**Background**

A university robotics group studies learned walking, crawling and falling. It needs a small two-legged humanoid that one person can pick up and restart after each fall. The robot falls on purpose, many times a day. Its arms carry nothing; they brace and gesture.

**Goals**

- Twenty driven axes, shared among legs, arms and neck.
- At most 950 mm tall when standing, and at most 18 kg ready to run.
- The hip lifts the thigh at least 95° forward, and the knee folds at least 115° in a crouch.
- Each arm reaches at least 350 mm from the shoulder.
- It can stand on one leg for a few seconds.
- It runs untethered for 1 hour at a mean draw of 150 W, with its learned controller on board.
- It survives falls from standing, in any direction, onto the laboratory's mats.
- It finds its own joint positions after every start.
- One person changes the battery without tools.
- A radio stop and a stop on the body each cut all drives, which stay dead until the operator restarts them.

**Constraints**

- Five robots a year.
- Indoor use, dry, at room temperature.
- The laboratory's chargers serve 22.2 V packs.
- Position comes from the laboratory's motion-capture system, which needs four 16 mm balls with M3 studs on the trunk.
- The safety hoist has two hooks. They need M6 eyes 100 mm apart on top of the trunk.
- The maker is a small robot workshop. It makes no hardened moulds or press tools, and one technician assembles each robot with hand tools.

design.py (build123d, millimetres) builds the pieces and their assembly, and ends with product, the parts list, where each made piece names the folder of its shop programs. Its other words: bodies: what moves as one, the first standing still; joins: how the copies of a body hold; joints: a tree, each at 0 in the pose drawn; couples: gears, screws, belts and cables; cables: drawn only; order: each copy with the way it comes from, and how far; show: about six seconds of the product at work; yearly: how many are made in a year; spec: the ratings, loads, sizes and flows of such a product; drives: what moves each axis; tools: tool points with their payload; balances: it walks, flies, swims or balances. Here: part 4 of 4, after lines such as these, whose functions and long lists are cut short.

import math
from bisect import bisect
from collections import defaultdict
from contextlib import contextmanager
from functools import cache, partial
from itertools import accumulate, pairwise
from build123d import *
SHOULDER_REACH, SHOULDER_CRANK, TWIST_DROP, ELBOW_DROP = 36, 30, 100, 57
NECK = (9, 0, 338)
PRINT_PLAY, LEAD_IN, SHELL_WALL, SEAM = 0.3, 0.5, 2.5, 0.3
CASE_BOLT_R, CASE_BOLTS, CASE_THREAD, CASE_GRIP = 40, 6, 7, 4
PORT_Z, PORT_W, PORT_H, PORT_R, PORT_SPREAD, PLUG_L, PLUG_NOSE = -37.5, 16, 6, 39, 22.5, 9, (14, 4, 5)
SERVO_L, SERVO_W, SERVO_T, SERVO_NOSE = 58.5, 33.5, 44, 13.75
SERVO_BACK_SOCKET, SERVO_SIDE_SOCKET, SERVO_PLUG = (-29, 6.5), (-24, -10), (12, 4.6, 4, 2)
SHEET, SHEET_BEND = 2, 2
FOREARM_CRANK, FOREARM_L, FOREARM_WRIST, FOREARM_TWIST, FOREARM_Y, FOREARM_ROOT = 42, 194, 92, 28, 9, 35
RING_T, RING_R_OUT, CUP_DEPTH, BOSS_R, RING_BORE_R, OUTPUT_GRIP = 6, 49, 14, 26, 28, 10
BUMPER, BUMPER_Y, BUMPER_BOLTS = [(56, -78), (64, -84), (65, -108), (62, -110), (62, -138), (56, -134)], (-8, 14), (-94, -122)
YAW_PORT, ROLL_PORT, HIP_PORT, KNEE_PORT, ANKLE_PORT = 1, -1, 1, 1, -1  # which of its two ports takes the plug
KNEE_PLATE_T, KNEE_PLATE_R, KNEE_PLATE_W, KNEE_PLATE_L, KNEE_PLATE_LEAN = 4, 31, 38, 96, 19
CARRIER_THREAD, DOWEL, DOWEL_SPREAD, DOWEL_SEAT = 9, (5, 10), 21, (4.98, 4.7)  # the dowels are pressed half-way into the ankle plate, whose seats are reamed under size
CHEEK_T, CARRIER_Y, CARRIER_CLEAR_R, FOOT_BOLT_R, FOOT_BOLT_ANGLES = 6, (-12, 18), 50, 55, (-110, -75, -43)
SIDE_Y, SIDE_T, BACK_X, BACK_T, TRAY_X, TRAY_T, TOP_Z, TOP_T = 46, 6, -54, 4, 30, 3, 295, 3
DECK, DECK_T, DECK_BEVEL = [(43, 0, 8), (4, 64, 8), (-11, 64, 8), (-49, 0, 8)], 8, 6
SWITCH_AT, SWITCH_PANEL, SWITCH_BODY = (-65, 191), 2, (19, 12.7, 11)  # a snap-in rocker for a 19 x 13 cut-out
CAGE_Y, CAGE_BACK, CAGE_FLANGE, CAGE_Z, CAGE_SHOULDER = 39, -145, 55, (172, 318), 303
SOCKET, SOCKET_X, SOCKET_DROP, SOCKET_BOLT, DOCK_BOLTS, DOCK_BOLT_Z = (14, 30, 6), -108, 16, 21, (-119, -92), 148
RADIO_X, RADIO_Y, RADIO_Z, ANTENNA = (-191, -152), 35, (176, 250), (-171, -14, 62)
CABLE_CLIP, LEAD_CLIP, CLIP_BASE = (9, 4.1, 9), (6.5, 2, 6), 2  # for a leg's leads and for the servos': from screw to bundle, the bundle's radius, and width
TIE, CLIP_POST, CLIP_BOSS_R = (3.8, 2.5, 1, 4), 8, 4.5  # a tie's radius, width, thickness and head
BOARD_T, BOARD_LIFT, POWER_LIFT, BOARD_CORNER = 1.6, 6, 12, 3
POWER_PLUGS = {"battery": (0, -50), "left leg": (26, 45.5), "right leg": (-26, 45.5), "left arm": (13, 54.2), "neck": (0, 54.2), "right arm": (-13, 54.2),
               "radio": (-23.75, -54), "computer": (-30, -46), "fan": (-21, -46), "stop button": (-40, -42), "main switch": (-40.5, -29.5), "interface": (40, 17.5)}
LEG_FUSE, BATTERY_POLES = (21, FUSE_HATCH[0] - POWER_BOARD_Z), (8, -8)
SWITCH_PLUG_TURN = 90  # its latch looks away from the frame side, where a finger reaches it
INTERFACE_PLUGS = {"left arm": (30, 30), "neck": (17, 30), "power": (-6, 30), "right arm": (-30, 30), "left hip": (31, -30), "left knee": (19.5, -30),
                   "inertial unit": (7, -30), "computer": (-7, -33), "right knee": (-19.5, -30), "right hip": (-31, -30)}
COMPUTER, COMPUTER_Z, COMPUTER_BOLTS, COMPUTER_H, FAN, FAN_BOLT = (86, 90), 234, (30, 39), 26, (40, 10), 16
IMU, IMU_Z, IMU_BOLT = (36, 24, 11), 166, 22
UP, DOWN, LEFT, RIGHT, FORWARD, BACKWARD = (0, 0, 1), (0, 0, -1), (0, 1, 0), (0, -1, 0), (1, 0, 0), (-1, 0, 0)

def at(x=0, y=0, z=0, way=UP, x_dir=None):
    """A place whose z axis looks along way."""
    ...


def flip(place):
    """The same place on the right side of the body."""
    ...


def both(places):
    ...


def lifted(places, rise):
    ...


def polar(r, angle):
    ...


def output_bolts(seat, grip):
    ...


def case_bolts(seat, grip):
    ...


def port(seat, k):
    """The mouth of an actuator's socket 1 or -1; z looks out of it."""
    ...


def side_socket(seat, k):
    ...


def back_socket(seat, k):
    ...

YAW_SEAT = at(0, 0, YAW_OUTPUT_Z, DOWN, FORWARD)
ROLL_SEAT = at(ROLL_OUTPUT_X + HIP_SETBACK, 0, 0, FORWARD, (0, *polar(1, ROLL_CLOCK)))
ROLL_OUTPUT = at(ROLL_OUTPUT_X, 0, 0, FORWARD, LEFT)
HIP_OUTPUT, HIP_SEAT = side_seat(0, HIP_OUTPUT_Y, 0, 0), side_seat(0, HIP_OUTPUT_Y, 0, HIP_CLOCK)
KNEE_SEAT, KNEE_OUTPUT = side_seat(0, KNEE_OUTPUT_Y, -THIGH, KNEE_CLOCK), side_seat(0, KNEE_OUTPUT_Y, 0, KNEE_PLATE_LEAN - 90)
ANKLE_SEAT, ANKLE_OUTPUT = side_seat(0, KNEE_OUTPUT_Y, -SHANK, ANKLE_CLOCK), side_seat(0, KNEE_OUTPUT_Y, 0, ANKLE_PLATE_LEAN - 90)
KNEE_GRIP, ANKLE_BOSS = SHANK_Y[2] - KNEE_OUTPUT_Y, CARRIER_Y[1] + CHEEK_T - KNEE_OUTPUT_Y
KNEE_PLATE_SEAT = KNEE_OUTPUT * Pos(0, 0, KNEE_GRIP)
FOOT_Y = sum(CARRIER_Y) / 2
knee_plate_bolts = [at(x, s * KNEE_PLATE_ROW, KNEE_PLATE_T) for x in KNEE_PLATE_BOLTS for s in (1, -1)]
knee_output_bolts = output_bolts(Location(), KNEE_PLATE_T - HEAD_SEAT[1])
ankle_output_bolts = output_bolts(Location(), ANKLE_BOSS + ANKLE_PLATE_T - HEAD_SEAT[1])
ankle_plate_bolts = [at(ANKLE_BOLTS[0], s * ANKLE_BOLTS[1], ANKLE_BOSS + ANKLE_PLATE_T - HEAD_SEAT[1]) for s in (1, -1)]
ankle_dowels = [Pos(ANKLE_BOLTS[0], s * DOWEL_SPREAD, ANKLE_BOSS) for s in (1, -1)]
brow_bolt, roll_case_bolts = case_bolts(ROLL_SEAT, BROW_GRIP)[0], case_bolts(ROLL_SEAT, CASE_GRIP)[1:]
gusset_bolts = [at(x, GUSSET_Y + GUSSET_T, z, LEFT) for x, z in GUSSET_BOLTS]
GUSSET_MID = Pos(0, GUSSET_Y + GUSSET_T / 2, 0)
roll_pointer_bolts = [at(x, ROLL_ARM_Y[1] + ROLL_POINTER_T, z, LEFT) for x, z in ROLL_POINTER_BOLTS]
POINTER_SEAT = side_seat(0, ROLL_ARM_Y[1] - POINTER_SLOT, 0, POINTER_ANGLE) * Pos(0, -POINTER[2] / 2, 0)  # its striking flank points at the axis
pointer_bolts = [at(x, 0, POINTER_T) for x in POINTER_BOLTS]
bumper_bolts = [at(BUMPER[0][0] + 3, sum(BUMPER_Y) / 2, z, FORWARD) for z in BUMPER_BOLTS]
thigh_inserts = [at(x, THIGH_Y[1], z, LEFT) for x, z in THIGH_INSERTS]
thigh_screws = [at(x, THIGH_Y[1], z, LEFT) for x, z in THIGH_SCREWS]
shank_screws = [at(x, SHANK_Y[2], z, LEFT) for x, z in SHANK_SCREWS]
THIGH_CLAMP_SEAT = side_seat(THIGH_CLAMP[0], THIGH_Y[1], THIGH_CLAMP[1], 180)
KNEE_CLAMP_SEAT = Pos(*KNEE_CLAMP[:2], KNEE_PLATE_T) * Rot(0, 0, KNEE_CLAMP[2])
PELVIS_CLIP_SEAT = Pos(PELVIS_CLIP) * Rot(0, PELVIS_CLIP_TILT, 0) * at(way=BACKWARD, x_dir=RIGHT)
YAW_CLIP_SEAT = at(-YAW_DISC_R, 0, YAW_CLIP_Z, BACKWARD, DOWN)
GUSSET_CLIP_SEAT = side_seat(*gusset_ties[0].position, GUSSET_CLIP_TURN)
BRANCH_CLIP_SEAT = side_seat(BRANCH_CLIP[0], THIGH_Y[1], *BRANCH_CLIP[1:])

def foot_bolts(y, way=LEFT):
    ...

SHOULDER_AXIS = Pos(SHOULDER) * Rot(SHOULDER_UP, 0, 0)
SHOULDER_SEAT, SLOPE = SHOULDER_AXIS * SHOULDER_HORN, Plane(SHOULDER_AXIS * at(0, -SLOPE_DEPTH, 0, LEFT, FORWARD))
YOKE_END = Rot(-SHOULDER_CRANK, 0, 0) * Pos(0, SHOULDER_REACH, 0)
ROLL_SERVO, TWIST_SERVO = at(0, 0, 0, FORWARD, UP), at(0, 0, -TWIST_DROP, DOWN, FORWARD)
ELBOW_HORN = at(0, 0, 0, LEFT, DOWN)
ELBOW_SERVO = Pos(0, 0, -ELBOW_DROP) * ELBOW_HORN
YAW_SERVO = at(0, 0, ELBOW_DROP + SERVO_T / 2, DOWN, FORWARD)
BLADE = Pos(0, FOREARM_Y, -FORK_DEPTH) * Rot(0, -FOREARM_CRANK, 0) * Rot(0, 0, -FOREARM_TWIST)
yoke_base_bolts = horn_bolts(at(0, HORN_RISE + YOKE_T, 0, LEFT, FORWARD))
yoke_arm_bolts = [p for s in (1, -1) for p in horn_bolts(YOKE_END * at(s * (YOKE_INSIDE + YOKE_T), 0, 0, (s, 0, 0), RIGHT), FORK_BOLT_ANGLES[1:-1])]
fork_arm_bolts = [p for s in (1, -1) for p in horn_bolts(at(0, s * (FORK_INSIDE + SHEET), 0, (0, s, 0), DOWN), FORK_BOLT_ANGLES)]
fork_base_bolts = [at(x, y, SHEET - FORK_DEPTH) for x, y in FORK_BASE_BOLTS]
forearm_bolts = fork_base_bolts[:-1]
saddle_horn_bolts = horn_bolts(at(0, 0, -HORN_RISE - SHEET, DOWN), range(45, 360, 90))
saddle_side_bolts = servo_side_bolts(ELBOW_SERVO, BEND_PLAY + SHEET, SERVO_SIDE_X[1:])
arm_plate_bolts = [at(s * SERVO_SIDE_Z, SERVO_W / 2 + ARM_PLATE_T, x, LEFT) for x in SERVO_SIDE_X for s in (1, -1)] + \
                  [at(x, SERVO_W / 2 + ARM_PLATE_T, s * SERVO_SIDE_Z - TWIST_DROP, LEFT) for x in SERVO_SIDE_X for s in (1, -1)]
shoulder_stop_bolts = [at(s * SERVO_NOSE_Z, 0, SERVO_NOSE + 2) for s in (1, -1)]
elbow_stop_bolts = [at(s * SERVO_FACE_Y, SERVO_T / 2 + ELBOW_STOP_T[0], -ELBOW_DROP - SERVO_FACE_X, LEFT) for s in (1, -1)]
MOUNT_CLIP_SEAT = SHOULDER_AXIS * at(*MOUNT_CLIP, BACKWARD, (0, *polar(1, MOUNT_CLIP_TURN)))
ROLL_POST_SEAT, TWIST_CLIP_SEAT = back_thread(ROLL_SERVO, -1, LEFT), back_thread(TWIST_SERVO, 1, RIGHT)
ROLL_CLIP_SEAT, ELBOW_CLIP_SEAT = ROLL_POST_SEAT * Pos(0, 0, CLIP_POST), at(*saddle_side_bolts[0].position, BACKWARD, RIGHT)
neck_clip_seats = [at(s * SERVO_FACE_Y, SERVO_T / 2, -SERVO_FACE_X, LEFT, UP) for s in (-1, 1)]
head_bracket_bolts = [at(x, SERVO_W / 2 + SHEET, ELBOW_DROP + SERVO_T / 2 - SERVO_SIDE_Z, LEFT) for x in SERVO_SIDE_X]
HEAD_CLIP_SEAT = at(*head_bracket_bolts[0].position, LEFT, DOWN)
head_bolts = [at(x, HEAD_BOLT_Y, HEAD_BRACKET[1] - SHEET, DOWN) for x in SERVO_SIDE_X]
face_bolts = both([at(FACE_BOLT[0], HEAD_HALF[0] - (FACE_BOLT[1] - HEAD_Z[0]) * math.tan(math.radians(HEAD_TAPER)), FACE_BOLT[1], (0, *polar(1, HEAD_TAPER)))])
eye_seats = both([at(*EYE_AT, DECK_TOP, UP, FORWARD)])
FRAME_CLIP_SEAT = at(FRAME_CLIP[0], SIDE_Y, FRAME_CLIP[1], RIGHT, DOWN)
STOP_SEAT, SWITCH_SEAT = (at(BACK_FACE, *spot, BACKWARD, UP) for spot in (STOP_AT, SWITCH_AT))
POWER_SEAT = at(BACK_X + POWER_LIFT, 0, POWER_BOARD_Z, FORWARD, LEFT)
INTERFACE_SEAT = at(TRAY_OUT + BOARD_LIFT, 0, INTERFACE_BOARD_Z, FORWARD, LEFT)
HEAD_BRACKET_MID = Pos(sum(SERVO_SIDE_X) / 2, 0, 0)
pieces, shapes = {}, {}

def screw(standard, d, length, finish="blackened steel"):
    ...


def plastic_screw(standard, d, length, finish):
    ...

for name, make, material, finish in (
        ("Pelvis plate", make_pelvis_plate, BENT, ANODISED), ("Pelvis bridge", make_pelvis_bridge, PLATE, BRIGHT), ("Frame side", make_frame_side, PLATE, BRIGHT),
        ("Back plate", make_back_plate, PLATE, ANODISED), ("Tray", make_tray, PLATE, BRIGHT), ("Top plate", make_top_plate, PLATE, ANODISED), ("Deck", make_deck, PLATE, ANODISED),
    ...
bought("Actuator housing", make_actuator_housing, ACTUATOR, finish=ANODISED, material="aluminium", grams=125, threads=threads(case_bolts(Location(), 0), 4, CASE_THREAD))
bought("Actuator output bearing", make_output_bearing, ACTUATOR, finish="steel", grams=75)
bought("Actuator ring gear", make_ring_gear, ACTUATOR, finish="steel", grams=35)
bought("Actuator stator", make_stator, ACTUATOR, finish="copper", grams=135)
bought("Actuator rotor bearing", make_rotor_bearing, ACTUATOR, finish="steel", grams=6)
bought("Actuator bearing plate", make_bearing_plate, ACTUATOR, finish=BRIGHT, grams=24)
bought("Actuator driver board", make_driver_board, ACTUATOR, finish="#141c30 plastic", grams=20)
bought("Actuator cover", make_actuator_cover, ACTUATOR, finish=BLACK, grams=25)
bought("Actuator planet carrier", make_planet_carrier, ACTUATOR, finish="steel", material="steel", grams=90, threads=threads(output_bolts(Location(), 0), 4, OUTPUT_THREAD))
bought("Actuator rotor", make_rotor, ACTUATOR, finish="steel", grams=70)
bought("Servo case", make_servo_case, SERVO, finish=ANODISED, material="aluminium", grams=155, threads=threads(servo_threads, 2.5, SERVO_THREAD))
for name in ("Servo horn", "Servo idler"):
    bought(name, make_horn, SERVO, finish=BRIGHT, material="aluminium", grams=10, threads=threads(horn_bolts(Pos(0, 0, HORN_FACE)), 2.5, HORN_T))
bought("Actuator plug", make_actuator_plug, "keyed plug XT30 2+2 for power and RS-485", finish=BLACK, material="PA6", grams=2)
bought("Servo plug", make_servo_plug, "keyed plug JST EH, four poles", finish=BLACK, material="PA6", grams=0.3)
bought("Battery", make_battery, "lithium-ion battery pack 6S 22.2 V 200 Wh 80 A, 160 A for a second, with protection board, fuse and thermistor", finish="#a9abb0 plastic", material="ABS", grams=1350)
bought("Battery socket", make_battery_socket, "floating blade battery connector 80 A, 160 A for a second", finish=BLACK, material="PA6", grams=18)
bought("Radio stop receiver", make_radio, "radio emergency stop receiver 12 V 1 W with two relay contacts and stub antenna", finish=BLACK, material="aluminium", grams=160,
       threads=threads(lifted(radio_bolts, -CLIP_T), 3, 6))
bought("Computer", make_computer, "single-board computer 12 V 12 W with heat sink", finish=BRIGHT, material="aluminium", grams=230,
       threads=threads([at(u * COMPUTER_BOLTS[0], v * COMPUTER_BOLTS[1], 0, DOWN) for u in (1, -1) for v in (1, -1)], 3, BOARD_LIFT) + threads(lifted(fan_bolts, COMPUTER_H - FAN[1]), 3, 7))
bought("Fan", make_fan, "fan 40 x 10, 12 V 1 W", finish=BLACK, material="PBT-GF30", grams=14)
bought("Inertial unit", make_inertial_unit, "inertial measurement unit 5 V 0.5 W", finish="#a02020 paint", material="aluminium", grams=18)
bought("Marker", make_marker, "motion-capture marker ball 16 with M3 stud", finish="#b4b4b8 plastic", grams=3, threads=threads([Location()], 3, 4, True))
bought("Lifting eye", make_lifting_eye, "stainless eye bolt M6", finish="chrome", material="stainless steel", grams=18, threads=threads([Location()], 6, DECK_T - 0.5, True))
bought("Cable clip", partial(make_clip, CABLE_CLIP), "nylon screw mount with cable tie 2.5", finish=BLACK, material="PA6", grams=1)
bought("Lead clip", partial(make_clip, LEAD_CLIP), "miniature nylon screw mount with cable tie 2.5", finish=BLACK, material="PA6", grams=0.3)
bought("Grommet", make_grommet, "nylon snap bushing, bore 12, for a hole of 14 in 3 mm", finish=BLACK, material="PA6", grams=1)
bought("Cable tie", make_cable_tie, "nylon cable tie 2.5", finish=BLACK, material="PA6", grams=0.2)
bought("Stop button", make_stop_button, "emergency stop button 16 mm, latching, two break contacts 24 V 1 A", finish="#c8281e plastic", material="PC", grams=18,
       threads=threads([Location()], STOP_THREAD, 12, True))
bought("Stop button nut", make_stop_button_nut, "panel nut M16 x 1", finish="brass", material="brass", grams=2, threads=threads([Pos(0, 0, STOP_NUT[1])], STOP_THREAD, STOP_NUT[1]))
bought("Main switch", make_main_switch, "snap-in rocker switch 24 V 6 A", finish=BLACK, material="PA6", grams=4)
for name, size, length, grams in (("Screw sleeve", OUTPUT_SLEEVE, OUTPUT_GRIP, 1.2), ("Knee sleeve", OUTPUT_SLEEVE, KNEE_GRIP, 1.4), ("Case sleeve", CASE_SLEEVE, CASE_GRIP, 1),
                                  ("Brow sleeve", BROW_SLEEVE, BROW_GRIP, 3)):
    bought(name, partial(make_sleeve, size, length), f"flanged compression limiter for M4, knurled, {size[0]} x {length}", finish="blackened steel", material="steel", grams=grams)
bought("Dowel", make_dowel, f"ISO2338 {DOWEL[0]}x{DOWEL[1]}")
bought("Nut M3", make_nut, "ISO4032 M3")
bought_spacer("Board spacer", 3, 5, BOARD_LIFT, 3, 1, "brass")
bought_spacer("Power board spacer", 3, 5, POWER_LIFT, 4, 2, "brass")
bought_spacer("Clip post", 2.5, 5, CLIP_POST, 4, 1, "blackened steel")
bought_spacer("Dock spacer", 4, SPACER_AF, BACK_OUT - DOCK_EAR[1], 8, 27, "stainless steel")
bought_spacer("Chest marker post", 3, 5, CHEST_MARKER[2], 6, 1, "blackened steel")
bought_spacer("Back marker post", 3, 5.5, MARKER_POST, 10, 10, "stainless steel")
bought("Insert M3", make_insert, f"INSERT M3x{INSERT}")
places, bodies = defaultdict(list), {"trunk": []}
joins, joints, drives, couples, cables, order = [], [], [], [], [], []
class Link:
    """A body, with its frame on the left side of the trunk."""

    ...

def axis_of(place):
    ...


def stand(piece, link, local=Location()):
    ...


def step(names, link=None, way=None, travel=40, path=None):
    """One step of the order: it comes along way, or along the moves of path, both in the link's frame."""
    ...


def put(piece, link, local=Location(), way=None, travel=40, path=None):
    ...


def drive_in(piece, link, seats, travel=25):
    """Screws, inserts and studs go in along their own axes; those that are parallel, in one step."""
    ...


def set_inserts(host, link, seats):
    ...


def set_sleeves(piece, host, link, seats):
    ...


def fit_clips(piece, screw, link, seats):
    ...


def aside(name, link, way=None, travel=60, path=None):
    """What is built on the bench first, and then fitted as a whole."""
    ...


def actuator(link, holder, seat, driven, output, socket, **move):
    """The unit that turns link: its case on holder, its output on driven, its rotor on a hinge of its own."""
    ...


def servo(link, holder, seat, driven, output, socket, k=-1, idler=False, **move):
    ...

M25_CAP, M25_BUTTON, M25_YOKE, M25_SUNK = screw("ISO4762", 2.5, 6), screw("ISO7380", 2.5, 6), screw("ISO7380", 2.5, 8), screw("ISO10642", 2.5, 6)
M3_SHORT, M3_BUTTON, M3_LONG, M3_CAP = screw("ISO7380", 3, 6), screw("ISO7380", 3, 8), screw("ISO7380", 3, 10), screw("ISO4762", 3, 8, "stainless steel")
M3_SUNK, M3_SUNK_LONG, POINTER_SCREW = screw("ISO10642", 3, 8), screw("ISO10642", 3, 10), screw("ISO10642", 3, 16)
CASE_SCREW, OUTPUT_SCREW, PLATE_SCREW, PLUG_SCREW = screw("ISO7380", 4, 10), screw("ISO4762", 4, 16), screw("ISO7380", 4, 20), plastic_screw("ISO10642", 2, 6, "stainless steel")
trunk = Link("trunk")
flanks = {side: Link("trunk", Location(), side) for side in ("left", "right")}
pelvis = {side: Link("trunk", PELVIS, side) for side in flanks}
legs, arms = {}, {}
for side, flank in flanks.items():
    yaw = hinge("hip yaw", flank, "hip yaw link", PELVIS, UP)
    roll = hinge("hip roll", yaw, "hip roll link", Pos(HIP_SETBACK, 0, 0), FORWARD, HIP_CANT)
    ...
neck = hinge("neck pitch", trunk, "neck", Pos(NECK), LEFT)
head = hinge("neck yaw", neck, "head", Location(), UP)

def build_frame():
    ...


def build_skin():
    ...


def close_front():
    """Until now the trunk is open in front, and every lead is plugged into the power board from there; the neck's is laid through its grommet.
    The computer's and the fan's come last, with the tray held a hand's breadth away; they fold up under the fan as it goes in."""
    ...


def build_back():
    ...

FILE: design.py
def build_leg(side):
    yaw, roll, thigh, shank, foot = legs[side]
    thigh_cases, ankle_case = case_bolts(HIP_SEAT, CASE_GRIP) + case_bolts(KNEE_SEAT, CASE_GRIP), case_bolts(ANKLE_SEAT, CASE_GRIP)
    with aside(side + " yaw link", yaw, DOWN):
        body = put("Yaw link", yaw)
        set_inserts(body, yaw, [YAW_CLIP_SEAT])
        set_sleeves("Screw sleeve", body, yaw, output_bolts(YAW_SEAT, OUTPUT_GRIP))
        set_sleeves("Case sleeve", body, yaw, roll_case_bolts)
        set_sleeves("Brow sleeve", body, yaw, [brow_bolt])
        for seat, way in ((GUSSET_MID, LEFT), (GUSSET_MID.inverse(), RIGHT)):
            put("Hip gusset", yaw, seat, way)
        drive_in(plastic_screw("ISO7380", 3, 16, "stainless steel"), yaw, both(gusset_bolts))
        fit_clips("Cable clip", M3_SHORT, yaw, [YAW_CLIP_SEAT, GUSSET_CLIP_SEAT])
    drive_in(OUTPUT_SCREW, yaw, output_bolts(YAW_SEAT, OUTPUT_GRIP))
    actuator(roll, yaw, ROLL_SEAT, roll, ROLL_OUTPUT, ROLL_PORT, way=BACKWARD)
    drive_in(CASE_SCREW, yaw, roll_case_bolts)
    drive_in(PLATE_SCREW, yaw, [brow_bolt])
    with aside(side + " roll link", roll, FORWARD, 120):
        put(roll.handed("Roll link"), roll)
        put(roll.handed("Roll pointer"), roll, way=LEFT)
        drive_in(POINTER_SCREW, roll, roll_pointer_bolts)
    drive_in(OUTPUT_SCREW, roll, output_bolts(ROLL_OUTPUT, OUTPUT_GRIP))
    with aside(side + " thigh", thigh, path=[(0, -8, 0), (80, 0, -80)]):
        body = put(thigh.handed("Thigh"), thigh)
        set_inserts(body, thigh, thigh_inserts + [THIGH_CLAMP_SEAT, BRANCH_CLIP_SEAT] + lifted(bumper_bolts, -3))
        set_sleeves("Case sleeve", body, thigh, thigh_cases)
        actuator(thigh, thigh, HIP_SEAT, roll, HIP_OUTPUT, HIP_PORT, way=RIGHT)
        actuator(shank, thigh, KNEE_SEAT, shank, KNEE_OUTPUT, KNEE_PORT, way=RIGHT)
        drive_in(CASE_SCREW, thigh, thigh_cases)
        drive_in(PLUG_SCREW, thigh, thigh_screws)
        put("Knee bumper", thigh, Pos(0, sum(BUMPER_Y) / 2, 0), FORWARD)
        drive_in(M3_BUTTON, thigh, bumper_bolts)
        fit_clips("Cable clip", M3_SHORT, thigh, [THIGH_CLAMP_SEAT, BRANCH_CLIP_SEAT])
    drive_in(OUTPUT_SCREW, roll, output_bolts(HIP_OUTPUT, OUTPUT_GRIP))
    put("Hip pointer", roll, POINTER_SEAT, LEFT)
    drive_in(POINTER_SCREW, roll, [POINTER_SEAT * p for p in pointer_bolts])
    with aside(side + " shank", shank, LEFT, 70):
        body, clip = put(shank.handed("Shank"), shank), KNEE_PLATE_SEAT * KNEE_CLAMP_SEAT
        set_inserts(body, shank, lifted([clip], -KNEE_PLATE_T))
        set_sleeves("Knee sleeve", body, shank, output_bolts(KNEE_OUTPUT, KNEE_GRIP))
        set_sleeves("Case sleeve", body, shank, ankle_case)
        actuator(foot, shank, ANKLE_SEAT, foot, ANKLE_OUTPUT, ANKLE_PORT, way=RIGHT)
        drive_in(CASE_SCREW, shank, ankle_case)
        drive_in(PLUG_SCREW, shank, shank_screws)
        put("Knee plate", shank, KNEE_PLATE_SEAT, LEFT)
        drive_in(plastic_screw("ISO10642", 2.5, 10, "stainless steel"), shank, [KNEE_PLATE_SEAT * p for p in knee_plate_bolts])
        fit_clips("Cable clip", M3_LONG, shank, [clip])
    drive_in(PLATE_SCREW, shank, [KNEE_PLATE_SEAT * p for p in knee_output_bolts])
    with aside(side + " foot", foot, LEFT, 60):
        carrier = put("Foot carrier", foot, Pos(0, FOOT_Y, 0))
        joins.append([put("Sole", foot, Pos(0, FOOT_Y, 0), DOWN), carrier, "glue"])
        put("Foot cheek", foot, Pos(0, CARRIER_Y[1] + CHEEK_T / 2, 0), LEFT)
        drive_in(screw("ISO4762", 4, 14), foot, foot_bolts(CARRIER_Y[1] + CHEEK_T))
        with aside(side + " ankle plate", foot, LEFT):
            plate = put("Ankle plate", foot, ANKLE_OUTPUT)
            joins.extend([name, plate, "press"] for name in drive_in("Dowel", foot, [ANKLE_OUTPUT * p * at(0, 0, DOWEL[1] / 2, DOWN) for p in ankle_dowels]))
        drive_in(CASE_SCREW, foot, [ANKLE_OUTPUT * p for p in ankle_plate_bolts])
    drive_in(PLATE_SCREW, foot, [ANKLE_OUTPUT * p for p in ankle_output_bolts])


def build_arm(side):
    yoke, upper, elbow, forearm = arms[side]
    other = "left" if side == "right" else "right"
    put("Shoulder yoke", yoke, Rot(0, 0, 180 * (side == "right")), LEFT)
    drive_in(M25_YOKE, yoke, yoke_base_bolts)
    with aside(side + " upper arm", yoke, tuple(YOKE_END.position)):
        servo(upper, upper, ROLL_SERVO, yoke, YOKE_END * at(0, 0, 0, FORWARD, RIGHT), back_socket, 1, idler=True)
        drive_in("Clip post", upper, [ROLL_POST_SEAT])
        fit_clips("Lead clip", M25_BUTTON, upper, [ROLL_CLIP_SEAT])
        put(upper.handed("Shoulder stop"), upper, way=UP)
        drive_in(M25_CAP, upper, shoulder_stop_bolts)
        put(upper.handed("Arm plate"), upper, way=LEFT)
        drive_in(M25_SUNK, upper, arm_plate_bolts[:4])
        with aside(side + " twist servo", upper, RIGHT):
            servo(elbow, upper, TWIST_SERVO, elbow, at(0, 0, SERVO_T / 2, DOWN, FORWARD), back_socket)
            fit_clips("Lead clip", M25_BUTTON, upper, [TWIST_CLIP_SEAT])
        drive_in(M25_SUNK, upper, arm_plate_bolts[4:])
        put("Arm plate " + other, upper, way=RIGHT)
        drive_in(M25_SUNK, upper, [flip(p) for p in arm_plate_bolts])
        put("Servo saddle", elbow, way=DOWN)
        drive_in(M25_BUTTON, elbow, saddle_horn_bolts)
        servo(forearm, elbow, ELBOW_SERVO, forearm, ELBOW_HORN, side_socket, 1, idler=True, way=DOWN)
        drive_in(M25_BUTTON, elbow, saddle_side_bolts[1:])
        fit_clips("Lead clip", M25_YOKE, elbow, [ELBOW_CLIP_SEAT])
        put(elbow.handed("Elbow stop"), elbow, way=LEFT)
        drive_in(M25_SUNK, elbow, elbow_stop_bolts)
        with aside(side + " forearm", forearm, DOWN):
            blade = put(forearm.handed("Forearm"), forearm)
            set_inserts(blade, forearm, lifted(forearm_bolts, -SHEET))
            joins.append([put("Paddle tip", forearm, BLADE, tuple(axis_of(BLADE * Rot(180, 0, 0)))), blade, "glue"])
            put("Hinge fork", forearm, way=UP)
            drive_in(M3_SHORT, forearm, forearm_bolts)
        drive_in(M25_BUTTON, forearm, fork_arm_bolts)
    drive_in(M25_YOKE, yoke, yoke_arm_bolts)


def build_head():
    foot, saddle = Link("trunk", Pos(NECK)), Link("neck", neck.frame * Pos(0, 0, ELBOW_DROP))
    put("Hinge fork", foot, way=UP)
    drive_in(M3_BUTTON, foot, fork_base_bolts)
    with aside("head", trunk, UP):
        servo(head, head, YAW_SERVO, neck, YAW_SERVO, side_socket)
        put("Servo saddle", saddle, way=DOWN)
        drive_in(M25_BUTTON, saddle, saddle_horn_bolts)
        servo(neck, saddle, ELBOW_SERVO, foot, ELBOW_HORN, side_socket, 1, idler=True, way=DOWN)
        drive_in(M25_BUTTON, saddle, saddle_side_bolts)
        fit_clips("Lead clip", M25_BUTTON, neck, neck_clip_seats)
        for turn, way, bolts in ((Location(), LEFT, head_bracket_bolts[1:]), (HEAD_BRACKET_MID * Rot(0, 0, 180) * HEAD_BRACKET_MID.inverse(), RIGHT, head_bracket_bolts)):
            put("Head bracket", head, turn, way)
            drive_in(M25_BUTTON, head, [turn * p for p in bolts])
        fit_clips("Lead clip", M25_YOKE, head, [HEAD_CLIP_SEAT])
        with aside("head shell", head, UP, 80):
            shell = put("Head shell", head)
            set_inserts(shell, head, lifted(both(head_bolts), -SHEET))
            with aside("face plate", head, FORWARD):
                set_inserts(put("Face plate", head), head, lifted(face_bolts, -SHELL_WALL))
            drive_in(M3_SUNK, head, face_bolts)
        drive_in(M3_SHORT, head, both(head_bolts))
    drive_in(M25_BUTTON, foot, fork_arm_bolts, 50)
    step([stand("Lifting eye", trunk, seat) for seat in eye_seats], trunk, path=[(0, 0, DECK_T), (120, 0, 0)])


build_frame()
build_skin()
build_back()
close_front()
for side in flanks:
    build_arm(side)
    build_leg(side)
joins.append([put("Battery", trunk, way=UP, travel=160), "Battery cage-1", "snap"])
build_head()


# ======== Cables

RED, BLACK_CORE, WHITE = "#c8281e plastic", "#141416 plastic", "#e6e6e6 plastic"
LEG_PAIR, LEG_BUS, SERVO_PAIR, SERVO_BUS, LAY = [(3.2, RED), (3.2, BLACK_CORE)], [(2.2, WHITE)], [(1.6, BLACK_CORE)] * 2, [(1.2, BLACK_CORE)] * 2, 300
LEG_POLES, SERVO_POLES, XT30_POLES, XT90_POLES, XH_POLES = (-5, 0, 5), (-3.75, -1.25, 1.25, 3.75), (2.5, -2.5), (5.5, -5.5), (1.25, -1.25)
MICRO_FIT_POLES = 1.5, -1.5
LOOPS = {
    "hip yaw": ([(-114, 21, 88), (-121, 20, 70), (-119, 18, 48), (-106, 27, 34), (-96, 43, 36)],  # 116 long; it needs 100 at the stops
                [(-112, 17, 87), (-115, 10, 69), (-110, 7, 48), (-99, 18, 33), (-92, 36, 34)]),
    "knee": ([(9, 36, -118), (-1, 52, -132), (-14, 60, -151), (-24, 48, -172), (-34, 37, -189)],  # 135 long; it needs 120 at the walking bend
             [(12, 35, -119), (10, 41, -142), (1, 42, -166), (-18, 39, -182), (-41, 36, -187)]),
    "shoulder": ([(-59, 105, 286), (-57, 126, 287), (-51, 149, 295), (-41, 172, 299), (-21, 186, 294), (0, 179, 286), (13, 163, 284)],  # 179 long; it needs 152 with the arm overhead
                 [(-63, 104, 284), (-70, 123, 278), (-76, 146, 279), (-67, 168, 286), (-44, 174, 293), (-20, 168, 292), (0, 162, 287)]),
    "twist": ([(-37, -10, -73), (-55, -19, -75), (-67, -28, -91), (-62, -27, -114), (-46, -13, -126), (-31, 0, -127)],  # 148 long; it needs 129 at the limits
              [(-37, -7, -74), (-58, -6, -76), (-75, -3, -90), (-73, 1, -113), (-53, 3, -125), (-32, 3, -127)]),
    "neck pitch": ([(-35, 37, 285), (-43, 30, 295), (-51, 24, 310), (-60, 20, 327), (-58, 19, 346), (-43, 23, 355), (-26, 25, 355)],),  # 138 long; it needs 122 with the head bowed
    "neck yaw": ([(24, 27, 32), (24, 30, 47), (11, 30, 58), (-5, 25, 63), (-17, 15, 64)],),  # 93 long; it needs 74 at the limits
}


def via(link, *points):
    return [(link, p) for p in points]


def held(link, seat, size, sense=1):
    """The way through a clip, along its y or against it."""
    x, r, _ = size
    return via(link, *(tuple((seat * Pos(x, s * sense * TIE[1] / 2, CLIP_BASE + r)).position) for s in (-1, 1)))


def loop(name, above, below):
    """A span that flexes; its first half goes with the link above, and the rest with the link below."""
    points = LOOPS[name][above.side == "right"]
    half = (len(points) + 1) // 2
    return via(above, *points[:half]) + via(Link(below.body, above.frame, above.side), *points[half:])


def lead_end(link, place, poles=(0,)):
    """A row of one station for each core that leaves a plug: side by side along its x, and looking along its z."""
    face = Plane(link.place(place))
    return [[[link.body, tuple(face.origin + face.x_dir * pole), tuple(face.z_dir)]] for pole in poles]


def tap(rows, sense):
    """The first stations of a tail that leaves a splice, along the cores or against them."""
    return [[[body, spot, tuple(Vector(way) * sense)]] for (body, spot, way), in rows]


def splice(cores, rows, sense=1):
    """Each core's last station becomes a soldered and sleeved splice, from which its row goes on. Gives a tap."""
    for (d, finish), row in zip(cores, rows):
        cables.append({"d": d, "finish": finish, "through": list(row)})
        del row[:-1]
    return tap(rows, sense)


def middle_of(rows):
    return sum((Vector(row[-1][1]) for row in rows), Vector()) / len(rows)


def twisted(cores, rows, way, goal):
    """Carries the cores' rows of stations on along the way, twisted together; goal is the point that they make for next."""
    spots = [middle_of(rows), *(link.point(*p) for link, p in way), goal]
    radius = 0.52 * cores[0][0] / math.sin(math.pi / len(cores)) if len(cores) > 1 else 0
    rows, across, turn = [list(row) for row in rows], Vector(rows[0][-1][1]) - spots[0] if radius else Vector(1, 1, 1), 0
    for (link, _), a, b, c in zip(way, spots, spots[1:], spots[2:]):
        along = ((b - a).normalized() * (c - b).length + (c - b).normalized() * (b - a).length).normalized()
        across, turn = (across - along * across.dot(along)).normalized(), turn + 360 * (b - a).length / LAY
        for k, row in enumerate(rows):
            u, v = polar(radius, turn + 360 * k / len(cores))
            row.append([link.body, tuple(b + across * u + along.cross(across) * v), tuple(along)])
    return rows


def onward(cores, rows, way, following):
    link, point = following[0]
    return twisted(cores, rows, way, link.point(*point))


def harness(cores, rows, way, plug):
    """Carries the cores on along the way, and ends them in the plug."""
    for (d, finish), row, [(body, spot, out)] in zip(cores, twisted(cores, rows, way, middle_of(plug)), plug):
        cables.append({"d": d, "finish": finish, "through": [*row, [body, spot, tuple(-Vector(out))]]})


def tie(way, k):
    """A cable tie at the kth point of a way."""
    (_, before), (link, spot), (_, after) = way[k - 1:k + 2]
    along = (Vector(after) - Vector(before)).normalized()
    put("Cable tie", link, at(*spot, along, Vector(LEFT).cross(along)), LEFT, 20)


def actuator_end(link, seat, k):
    return lead_end(link, port(seat, k) * Pos(0, 0, PLUG_L), LEG_POLES)


def servo_end(link, socket):
    return lead_end(link, socket * Pos(0, 0, SERVO_PLUG[3]), SERVO_POLES)


def power_end(link, name, height, poles=(0,), turn=0):
    return lead_end(link, POWER_SEAT * Pos(*POWER_PLUGS[name], BOARD_T + height) * Rot(0, 0, turn), poles)


def interface_end(link, name, poles=(0,)):
    u, v = INTERFACE_PLUGS[name]
    return lead_end(link, INTERFACE_SEAT * at(u, v + math.copysign(7, v), BOARD_T + 3.5, (0, v, 0), FORWARD), poles)


def wire_leg(side):
    """One pair runs from the power board to the ankle, and beside it the knee's bus and the hip's. Each actuator taps the pair and its own bus.
    Every splice lies still: in the trunk, between two clips of one link, or past the last one."""
    (yaw, roll, thigh, shank, _), flank = legs[side], flanks[side]
    cores, tail = LEG_PAIR + 2 * LEG_BUS, LEG_PAIR + LEG_BUS
    to_pelvis, from_front = via(flank, (-2, 28, 257), (-7, 34, 224), (-7, 30, 172)), via(flank, (44, 26, 164))
    pair_on, buses_on = via(flank, (-13, 22, 143)), via(flank, (34, 22, 141), (4, 23, 133))
    to_yaw_link = via(flank, (-40, 19, 132), (-78, 19, 133), (-98, 19, 123)) + held(flank, PELVIS_CLIP_SEAT, CABLE_CLIP, -1) + loop("hip yaw", flank, yaw) \
        + held(yaw, YAW_CLIP_SEAT, CABLE_CLIP, -1) + via(yaw, (-55, 22, 55), (-51, 44, 58), (-41, 57, 55), (-32, 60, 44))
    to_thigh = held(yaw, GUSSET_CLIP_SEAT, CABLE_CLIP, -1) + via(yaw, (-23, 63, 8)) + via(roll, (-76, 58, -17), (-76, 54, -47), (-67, 48, -69), (-44, 52, -74), (-29, 66, -67)) \
        + via(thigh, (22, 63, -48), (23, 44, -45), (22, 32, -62)) + held(thigh, THIGH_CLAMP_SEAT, CABLE_CLIP, -1) + via(thigh, (19, 33, -88))
    to_ankle = held(thigh, BRANCH_CLIP_SEAT, CABLE_CLIP) + loop("knee", thigh, shank) + held(shank, KNEE_PLATE_SEAT * KNEE_CLAMP_SEAT, CABLE_CLIP, -1) \
        + via(shank, (8, 36, -86), (-9, 30, -91), (-17, 12, -91), (-16, -11, -87), (1, -22, -78), (16, -23, -88))
    round_thigh, to_hip = via(thigh, (9, 40, -100), (-12, 36, -99), (-28, 17, -96), (-29, -3, -94), (-21, -19, -84)), via(thigh, (1, -19, -69))
    pair = onward(LEG_PAIR, power_end(flank, "left leg", 21, XT90_POLES), to_pelvis, pair_on)
    buses = onward(2 * LEG_BUS, interface_end(flank, "left knee") + interface_end(flank, "left hip"), from_front, buses_on)
    harness(tail, splice(tail, pair + buses[1:]), via(flank, (22, 24, 123), (21, 23, 99)), actuator_end(pelvis[side], YAW_SEAT, YAW_PORT))
    line = onward(cores, onward(LEG_PAIR, pair, pair_on, to_yaw_link) + onward(2 * LEG_BUS, buses, buses_on, to_yaw_link), to_yaw_link, to_thigh)
    harness(tail, splice(tail, line[:2] + line[3:], -1), via(yaw, (-48, 61, 52), (-64, 54, 44)), actuator_end(yaw, ROLL_SEAT, ROLL_PORT))
    line = onward(cores, line, to_thigh, to_ankle)
    harness(tail, splice(tail, line[:3]), to_ankle, actuator_end(shank, ANKLE_SEAT, ANKLE_PORT))
    line = onward(cores, line, round_thigh, to_hip)
    harness(tail, splice(LEG_PAIR, line[:2]) + line[2:3], via(thigh, (3, -24, -74), (13, -24, -82)), actuator_end(thigh, KNEE_SEAT, KNEE_PORT))
    harness(tail, line[:2] + line[3:], to_hip, actuator_end(thigh, HIP_SEAT, HIP_PORT))
    for way, k in ((to_thigh, 4), (to_thigh, 6), (to_ankle, 3), (to_ankle, 5)):
        tie(way, k)


def wire_servos(pair, bus, stages):
    """One line of four cores past a row of servos. stages: the way to each splice, and its taps (sense, way, plug); last, the way to the last plug, and that plug."""
    cores, first = SERVO_PAIR + SERVO_BUS, stages[0][0]
    line = onward(SERVO_PAIR, *pair, first) + onward(SERVO_BUS, *bus, first)
    for (way, taps), (following, _) in pairwise(stages):
        line = onward(cores, line, way, following)
        splice(cores, line)
        for sense, tail, plug in taps:
            harness(2 * SERVO_BUS, tap(line, sense), tail, plug)
    harness(cores, line, *stages[-1])


def wire_arm(side):
    """The pitch servo's splices lie in the trunk; those of roll and twist lie behind the arm plates, between two clips."""
    (_, upper, elbow, _), flank, axis = arms[side], flanks[side], Link("trunk", SHOULDER_AXIS, side)
    to_upper = via(axis, (-33, -56, 6), (-40, -50, 6), (-47, -45, 6), (-54, -35, 6), (-58, -27, 5)) + held(flank, MOUNT_CLIP_SEAT, LEAD_CLIP, -1) + loop("shoulder", flank, upper) \
        + held(upper, ROLL_CLIP_SEAT, LEAD_CLIP, -1) + via(upper, (-33, 5, -35), (-29, 2, -49))
    to_elbow = via(upper, (-19, -1, -56), (-11, -5, -66)) + held(upper, TWIST_CLIP_SEAT, LEAD_CLIP) + loop("twist", upper, elbow) \
        + held(elbow, ELBOW_CLIP_SEAT, LEAD_CLIP, -1) + via(elbow, (-28, 4, -27), (-33, -3, -32), (-28, -10, -33))
    wire_servos((power_end(flank, "left arm", 10, XT30_POLES), via(flank, (-22, 18, 279), (-20, 29, 275))),
                (interface_end(flank, "left arm", XH_POLES), via(flank, (42, 30, 278), (30, 30, 286), (3, 31, 285), (-17, 33, 277))),
                [(via(flank, (-30, 47, 275)), [(1, [], servo_end(flank, back_socket(SHOULDER_SEAT, -1)))]),
                 (to_upper, [(-1, via(upper, (-34, -4, -35)), servo_end(upper, back_socket(ROLL_SERVO, 1))), (1, [], servo_end(upper, back_socket(TWIST_SERVO, -1)))]),
                 (to_elbow, servo_end(elbow, side_socket(ELBOW_SERVO, 1)))])


def wire_neck():
    """Its splices lie between two clips on the pitch servo."""
    saddle, (rear, front) = Link("neck", neck.frame * Pos(0, 0, ELBOW_DROP)), (held(neck, seat, LEAD_CLIP) for seat in neck_clip_seats)
    to_neck = held(trunk, FRAME_CLIP_SEAT, LEAD_CLIP, -1) + loop("neck pitch", trunk, neck) + rear + via(neck, (0, 26, 26.5))
    to_head = front + loop("neck yaw", neck, head) + held(head, HEAD_CLIP_SEAT, LEAD_CLIP) + via(head, (-20, 27, 66), (-25, 41, 74), (-24, 42, 86), (-24, 31, 89))
    wire_servos((power_end(trunk, "neck", 10, XT30_POLES), via(trunk, (-20, 5, 285), (-9, 19, 290), (-3, 33, 290), (-9, 41, 287))),
                (interface_end(trunk, "neck", XH_POLES), via(trunk, (42, 17, 279), (28, 22, 290), (10, 37, 290), (-8, 42, 283))),
                [(to_neck, [(-1, via(neck, (-13, 29, 33), (-26, 22, 34), (-32, 3, 29), (-29, -8, 25)), servo_end(saddle, side_socket(ELBOW_SERVO, 1)))]),
                 (to_head, servo_end(head, side_socket(YAW_SERVO, -1)))])


def wire_trunk():
    pair, sheathed = lambda d: [(d, RED), (d, BLACK_CORE)], lambda d: [(d, BLACK_CORE)]
    computer_port = lambda y, poles: lead_end(trunk, at(TRAY_X - 15, y, COMPUTER_Z - COMPUTER[1] / 2, DOWN, LEFT), poles)
    for core, y in zip(pair(6), BATTERY_POLES):  # each ends in a ring lug that lies along the board
        harness([core], lead_end(trunk, at(SOCKET_X, y, CAGE_Z[0] - SOCKET_DROP, DOWN)), via(trunk, (-101, y, 139), (-85, y, 131), (-62, y, 131), (-40, y, 141), (-32, y, 159)),
                lead_end(trunk, POWER_SEAT * at(y, POWER_PLUGS["battery"][1], BOARD_T + 8.4, RIGHT)))
    harness(sheathed(3), lead_end(trunk, at(RADIO_X[1] - 3, 0, RADIO_Z[0], DOWN)), via(trunk, (-147, 0, 156), (-130, 0, 138), (-98, 0, 128), (-60, 0, 128), (-26, -5, 134), (-16, -20, 158)),
            power_end(trunk, "radio", 7))
    harness(sheathed(3), lead_end(trunk, STOP_SEAT * at(0, 0, -26, DOWN)), via(trunk, (-21, -62, 221), (-12, -44, 208), (-17, -39, 188)), power_end(trunk, "stop button", 7))
    harness(pair(1.6), lead_end(trunk, SWITCH_SEAT * at(0, 0, -SWITCH_BODY[2] - 6, DOWN, FORWARD), (3.5, -3.5)), via(trunk, (-26, -64, 188), (-16, -52, 185), (-18, -41, 194)),
            power_end(trunk, "main switch", 10, MICRO_FIT_POLES, SWITCH_PLUG_TURN))
    # The computer's and the fan's leads lie in service loops, and reach with the tray 110 out of the trunk.
    harness(pair(1.6), power_end(trunk, "computer", 7, XH_POLES), via(trunk, (-19, -26, 176), (-11, -10, 171), (-12, 10, 173), (-7, 20, 161), (-3, 11, 142), (2, -8, 139), (9, -20, 151), (14, -18, 172)),
            computer_port(-17, XH_POLES))
    harness(pair(1.2), power_end(trunk, "fan", 7, XH_POLES), via(trunk, (-21, -16, 182), (-15, 2, 190), (-13, 20, 193), (-1, 24, 184), (7, 20, 163), (5, 6, 152), (2, -9, 161), (0, -10, 187)),
            lead_end(trunk, at(TRAY_X - COMPUTER_H - FAN[1] / 2, -10, COMPUTER_Z - FAN[0] / 2, DOWN, LEFT), XH_POLES))
    harness(sheathed(4), power_end(trunk, "interface", 7), via(trunk, (-15, 40, 253), (-9, 36, 276), (4, 15, 286), (28, -3, 288), (41, -6, 280)), interface_end(trunk, "power"))
    harness(sheathed(3), interface_end(trunk, "computer"), via(trunk, (45, -6, 162), (29, -3, 144), (12, -1, 161)), computer_port(0, (0,)))
    harness(sheathed(2), interface_end(trunk, "inertial unit"), via(trunk, (49, 8, 157), (35, 10, 144)), lead_end(trunk, at(TRAY_X - IMU[2] / 2, 11, IMU_Z - IMU[1] / 2, DOWN)))


wire_trunk()
wire_neck()
for side in flanks:
    wire_arm(side)
    wire_leg(side)

def copies(piece):
    shape = shapes[piece]()
    return [place * shape for place in places[piece]]


if __name__ == "__main__":
    assembly = Compound(children=[
        *copies("Pelvis plate"),  # Pelvis plate
        *copies("Pelvis bridge"),  # Pelvis bridge
        *copies("Frame side"),  # Frame side
        *copies("Back plate"),  # Back plate
        *copies("Tray"),  # Tray
        *copies("Top plate"),  # Top plate
        *copies("Deck"),  # Deck
        *copies("Side shell left"),  # Side shell left
        *copies("Side shell right"),  # Side shell right
        *copies("Chest cover"),  # Chest cover
        *copies("Back cover"),  # Back cover
        *copies("Shoulder mount left"),  # Shoulder mount left
        *copies("Shoulder mount right"),  # Shoulder mount right
        *copies("Battery cage"),  # Battery cage
        *copies("Radio clip"),  # Radio clip
        *copies("Battery dock"),  # Battery dock
        *copies("Dock cover"),  # Dock cover
        *copies("Power board"),  # Power board
        *copies("Interface board"),  # Interface board
        *copies("Head shell"),  # Head shell
        *copies("Face plate"),  # Face plate
        *copies("Head bracket"),  # Head bracket
        *copies("Shoulder yoke"),  # Shoulder yoke
        *copies("Arm plate left"),  # Arm plate left
        *copies("Arm plate right"),  # Arm plate right
        *copies("Shoulder stop left"),  # Shoulder stop left
        *copies("Shoulder stop right"),  # Shoulder stop right
        *copies("Servo saddle"),  # Servo saddle
        *copies("Hinge fork"),  # Hinge fork
        *copies("Elbow stop left"),  # Elbow stop left
        *copies("Elbow stop right"),  # Elbow stop right
        *copies("Forearm left"),  # Forearm left
        *copies("Forearm right"),  # Forearm right
        *copies("Paddle tip"),  # Paddle tip
        *copies("Yaw link"),  # Yaw link
        *copies("Hip gusset"),  # Hip gusset
        *copies("Roll link left"),  # Roll link left
        *copies("Roll link right"),  # Roll link right
        *copies("Roll pointer left"),  # Roll pointer left
        *copies("Roll pointer right"),  # Roll pointer right
        *copies("Hip pointer"),  # Hip pointer
        *copies("Thigh left"),  # Thigh left
        *copies("Thigh right"),  # Thigh right
        *copies("Knee bumper"),  # Knee bumper
        *copies("Shank left"),  # Shank left
        *copies("Shank right"),  # Shank right
        *copies("Knee plate"),  # Knee plate
        *copies("Ankle plate"),  # Ankle plate
        *copies("Foot cheek"),  # Foot cheek
        *copies("Foot carrier"),  # Foot carrier
        *copies("Sole"),  # Sole
        *copies("Radio pad"),  # Radio pad
        *copies("Actuator housing"),  # Actuator housing
        *copies("Actuator output bearing"),  # Actuator output bearing
        *copies("Actuator ring gear"),  # Actuator ring gear
        *copies("Actuator stator"),  # Actuator stator
        *copies("Actuator rotor bearing"),  # Actuator rotor bearing
        *copies("Actuator bearing plate"),  # Actuator bearing plate
        *copies("Actuator driver board"),  # Actuator driver board
        *copies("Actuator cover"),  # Actuator cover
        *copies("Actuator planet carrier"),  # Actuator planet carrier
        *copies("Actuator rotor"),  # Actuator rotor
        *copies("Servo case"),  # Servo case
        *copies("Servo horn"),  # Servo horn
        *copies("Servo idler"),  # Servo idler
        *copies("Actuator plug"),  # Actuator plug
        *copies("Servo plug"),  # Servo plug
        *copies("Battery"),  # Battery
        *copies("Battery socket"),  # Battery socket
        *copies("Radio stop receiver"),  # Radio stop receiver
        *copies("Computer"),  # Computer
        *copies("Fan"),  # Fan
        *copies("Inertial unit"),  # Inertial unit
        *copies("Marker"),  # Marker
        *copies("Lifting eye"),  # Lifting eye
        *copies("Cable clip"),  # Cable clip
        *copies("Lead clip"),  # Lead clip
        *copies("Clip post"),  # Clip post
        *copies("Grommet"),  # Grommet
        *copies("Cable tie"),  # Cable tie
        *copies("Stop button"),  # Stop button
        *copies("Stop button nut"),  # Stop button nut
        *copies("Main switch"),  # Main switch
        *copies("Screw sleeve"),  # Screw sleeve
        *copies("Knee sleeve"),  # Knee sleeve
        *copies("Case sleeve"),  # Case sleeve
        *copies("Brow sleeve"),  # Brow sleeve
        *copies("Dowel"),  # Dowel
        *copies("Nut M3"),  # Nut M3
        *copies("Board spacer"),  # Board spacer
        *copies("Power board spacer"),  # Power board spacer
        *copies("Dock spacer"),  # Dock spacer
        *copies("Chest marker post"),  # Chest marker post
        *copies("Back marker post"),  # Back marker post
        *copies("Insert M3"),  # Insert M3
        *copies("Cap screw M2.5x6"),  # Cap screw M2.5x6
        *copies("Button screw M2.5x6"),  # Button screw M2.5x6
        *copies("Button screw M2.5x8"),  # Button screw M2.5x8
        *copies("Countersunk screw M2.5x6"),  # Countersunk screw M2.5x6
        *copies("Button screw M3x6"),  # Button screw M3x6
        *copies("Button screw M3x8"),  # Button screw M3x8
        *copies("Button screw M3x10"),  # Button screw M3x10
        *copies("Cap screw M3x8"),  # Cap screw M3x8
        *copies("Countersunk screw M3x8"),  # Countersunk screw M3x8
        *copies("Countersunk screw M3x10"),  # Countersunk screw M3x10
        *copies("Countersunk screw M4x12"),  # Countersunk screw M4x12
        *copies("Cap screw M4x16"),  # Cap screw M4x16
        *copies("Button screw M4x20"),  # Button screw M4x20
        *copies("Countersunk screw M4x10"),  # Countersunk screw M4x10
        *copies("Button screw M4x14"),  # Button screw M4x14
        *copies("Button screw M3x16"),  # Button screw M3x16
        *copies("Countersunk screw M3x12"),  # Countersunk screw M3x12
        *copies("Cap screw M3x10"),  # Cap screw M3x10
        *copies("Cap screw M2.5x8"),  # Cap screw M2.5x8
        *copies("Cap screw M3x12"),  # Cap screw M3x12
        *copies("Cap screw M4x14"),  # Cap screw M4x14
        *copies("Cap screw M3x6"),  # Cap screw M3x6
        *copies("Countersunk screw M3x16"),  # Countersunk screw M3x16
        *copies("Button screw M4x10"),  # Button screw M4x10
        *copies("Thread-forming screw 2x6"),  # Thread-forming screw 2x6
        *copies("Thread-forming screw 3x16"),  # Thread-forming screw 3x16
        *copies("Thread-forming screw 2.5x10"),  # Thread-forming screw 2.5x10
    ])

LEFT_REACH = {"left shoulder pitch": -50, "left shoulder roll": 25, "left twist": 25, "left elbow": 45}
RIGHT_REACH = {"right shoulder pitch": -60, "right shoulder roll": 20, "right twist": -20, "right elbow": 90}
LEFT_KICK = {"left hip yaw": -14, "left hip roll": -12, "left hip pitch": 15, "left knee": 40, "left ankle": 60}
RIGHT_KICK = {"right hip yaw": -12, "right hip roll": 8, "right hip pitch": 1, "right knee": -55, "right ankle": -50}
SHOW = [{"neck yaw": -60, "neck pitch": 10}, {**LEFT_REACH, **RIGHT_KICK}, {**dict.fromkeys([*LEFT_REACH, *RIGHT_KICK], 0), "neck yaw": -110},
        {**RIGHT_REACH, **LEFT_KICK, "neck yaw": -60}, dict.fromkeys([*RIGHT_REACH, *LEFT_KICK, "neck yaw", "neck pitch"], 0)]

product = {
    "name": "Child-sized research biped with 20 axes",
    "yearly": 5,  # a laboratory builds a few: an estimate
    "pieces": pieces,
    "bodies": bodies,
    "joins": joins,
    "joints": joints,
    "couples": couples,
    "drives": drives,
    # Rails, all from the 22.2 V battery (80 A, 160 A for a second, with its own fuse), through its socket and a silicone pair of 10 mm2 to two M5 lugs on the power board:
    # - DRIVES, 22.2 V 80 A: behind two stop switches in series, of four transistors each, which open within 0.1 ms. Each has a loop of its own through a contact of the
    #   radio receiver and one of the stop button. They are off unless a latch on the power board is set, and only a rising edge on ARM sets it, which the controller sends
    #   when the operator starts the robot. An open loop clears it, and so do 20 ms without a heartbeat on BEAT: a stop, a lost signal, a broken lead, the main switch
    #   or a controller that hangs, boots or is unplugged cuts every drive, and it stays cut until the next start.
    #   The controller reads back the rail, the point between the switches and their heat, and won't start if one has failed shut.
    #   - Each leg, 50 A bolt-down MIDI fuse and XT90 plug: a red and a black silicone core of 4 mm2 run past hip yaw, hip roll, hip pitch, knee and ankle. Each actuator hangs on
    #     a spliced tail of 2.5 mm2, so its XT30 plug bears its own current only, 30 A at most. Three at peak torque and half speed take 75 A. By the board's meters the controller
    #     allows, for 0.2 s, 80 A in one leg, which its fuse bears for seconds, and 130 A in both: with all ten servos at their peak and the logic, 149 A of the pack's 160.
    #     Each actuator has its own three-phase driver and rotor encoder. One white lead holds the RS-485 pair of the three at the hip, the other that of knee and ankle.
    #   - Each arm (shoulder pitch, shoulder roll, twist, elbow), 10 A fuse, and the neck (pitch, yaw), 5 A fuse: an XT30 plug and a pair of 0.75 mm2, with an RS-485 pair beside it.
    #     Each servo hangs on a spliced tail, so its 3 A plug bears 0.6 A at rated torque and 1.8 A at peak. Each has its own driver and output encoder.
    # - LOGIC, 12 V 2 A: a step-down converter behind a 3 A fuse and the main switch, ahead of the stop switches. A lead each goes to the computer (1 A), its fan (0.1 A),
    #   the radio receiver (0.1 A, with both stop loops) and the interface board (0.2 A, with the meters' signals).
    # - 5 V and 3.3 V: regulators on the interface board, for its seven transceivers, its controller and the inertial unit; a USB lead joins it to the computer.
    # No axis has a brake: without power the robot goes limp. Braking current returns to the battery. The branch fuses lie behind a hatch under the pack.
    # Like sockets within a lead's reach have like pins: XH 2 for 12 V, XH 3 for the buses, XT30 and XT90 for the drives. The main switch has a Micro-Fit 2, the receiver an XH 5
    #   and the USB lead a PH 4. The stop button and the inertial unit have an XH 4 each, on different boards, and neither lead is long enough to reach the other's.
    "cables": cables,
    "order": order,
    "tools": [{"on": f"Paddle tip-{k + 1}", "at": tuple(arms[side][3].place(BLADE * Pos(0, 0, -FOREARM_L)).position), "payload_kg": 0} for k, side in enumerate(flanks)],
    # It stands leaning 5 degrees forward, which brings its mass centre over the ankles. On one leg a hip roll bears 14 N m: for seconds only, or with the trunk leaned over.
    "balances": True,
    "show": [{"move": move, "seconds": 1.2} for move in SHOW],
    "spec": {"grams": 16200, "volts": 22.2, "watts": 150, "run_hours": 1},  # the mean power is an estimate
}
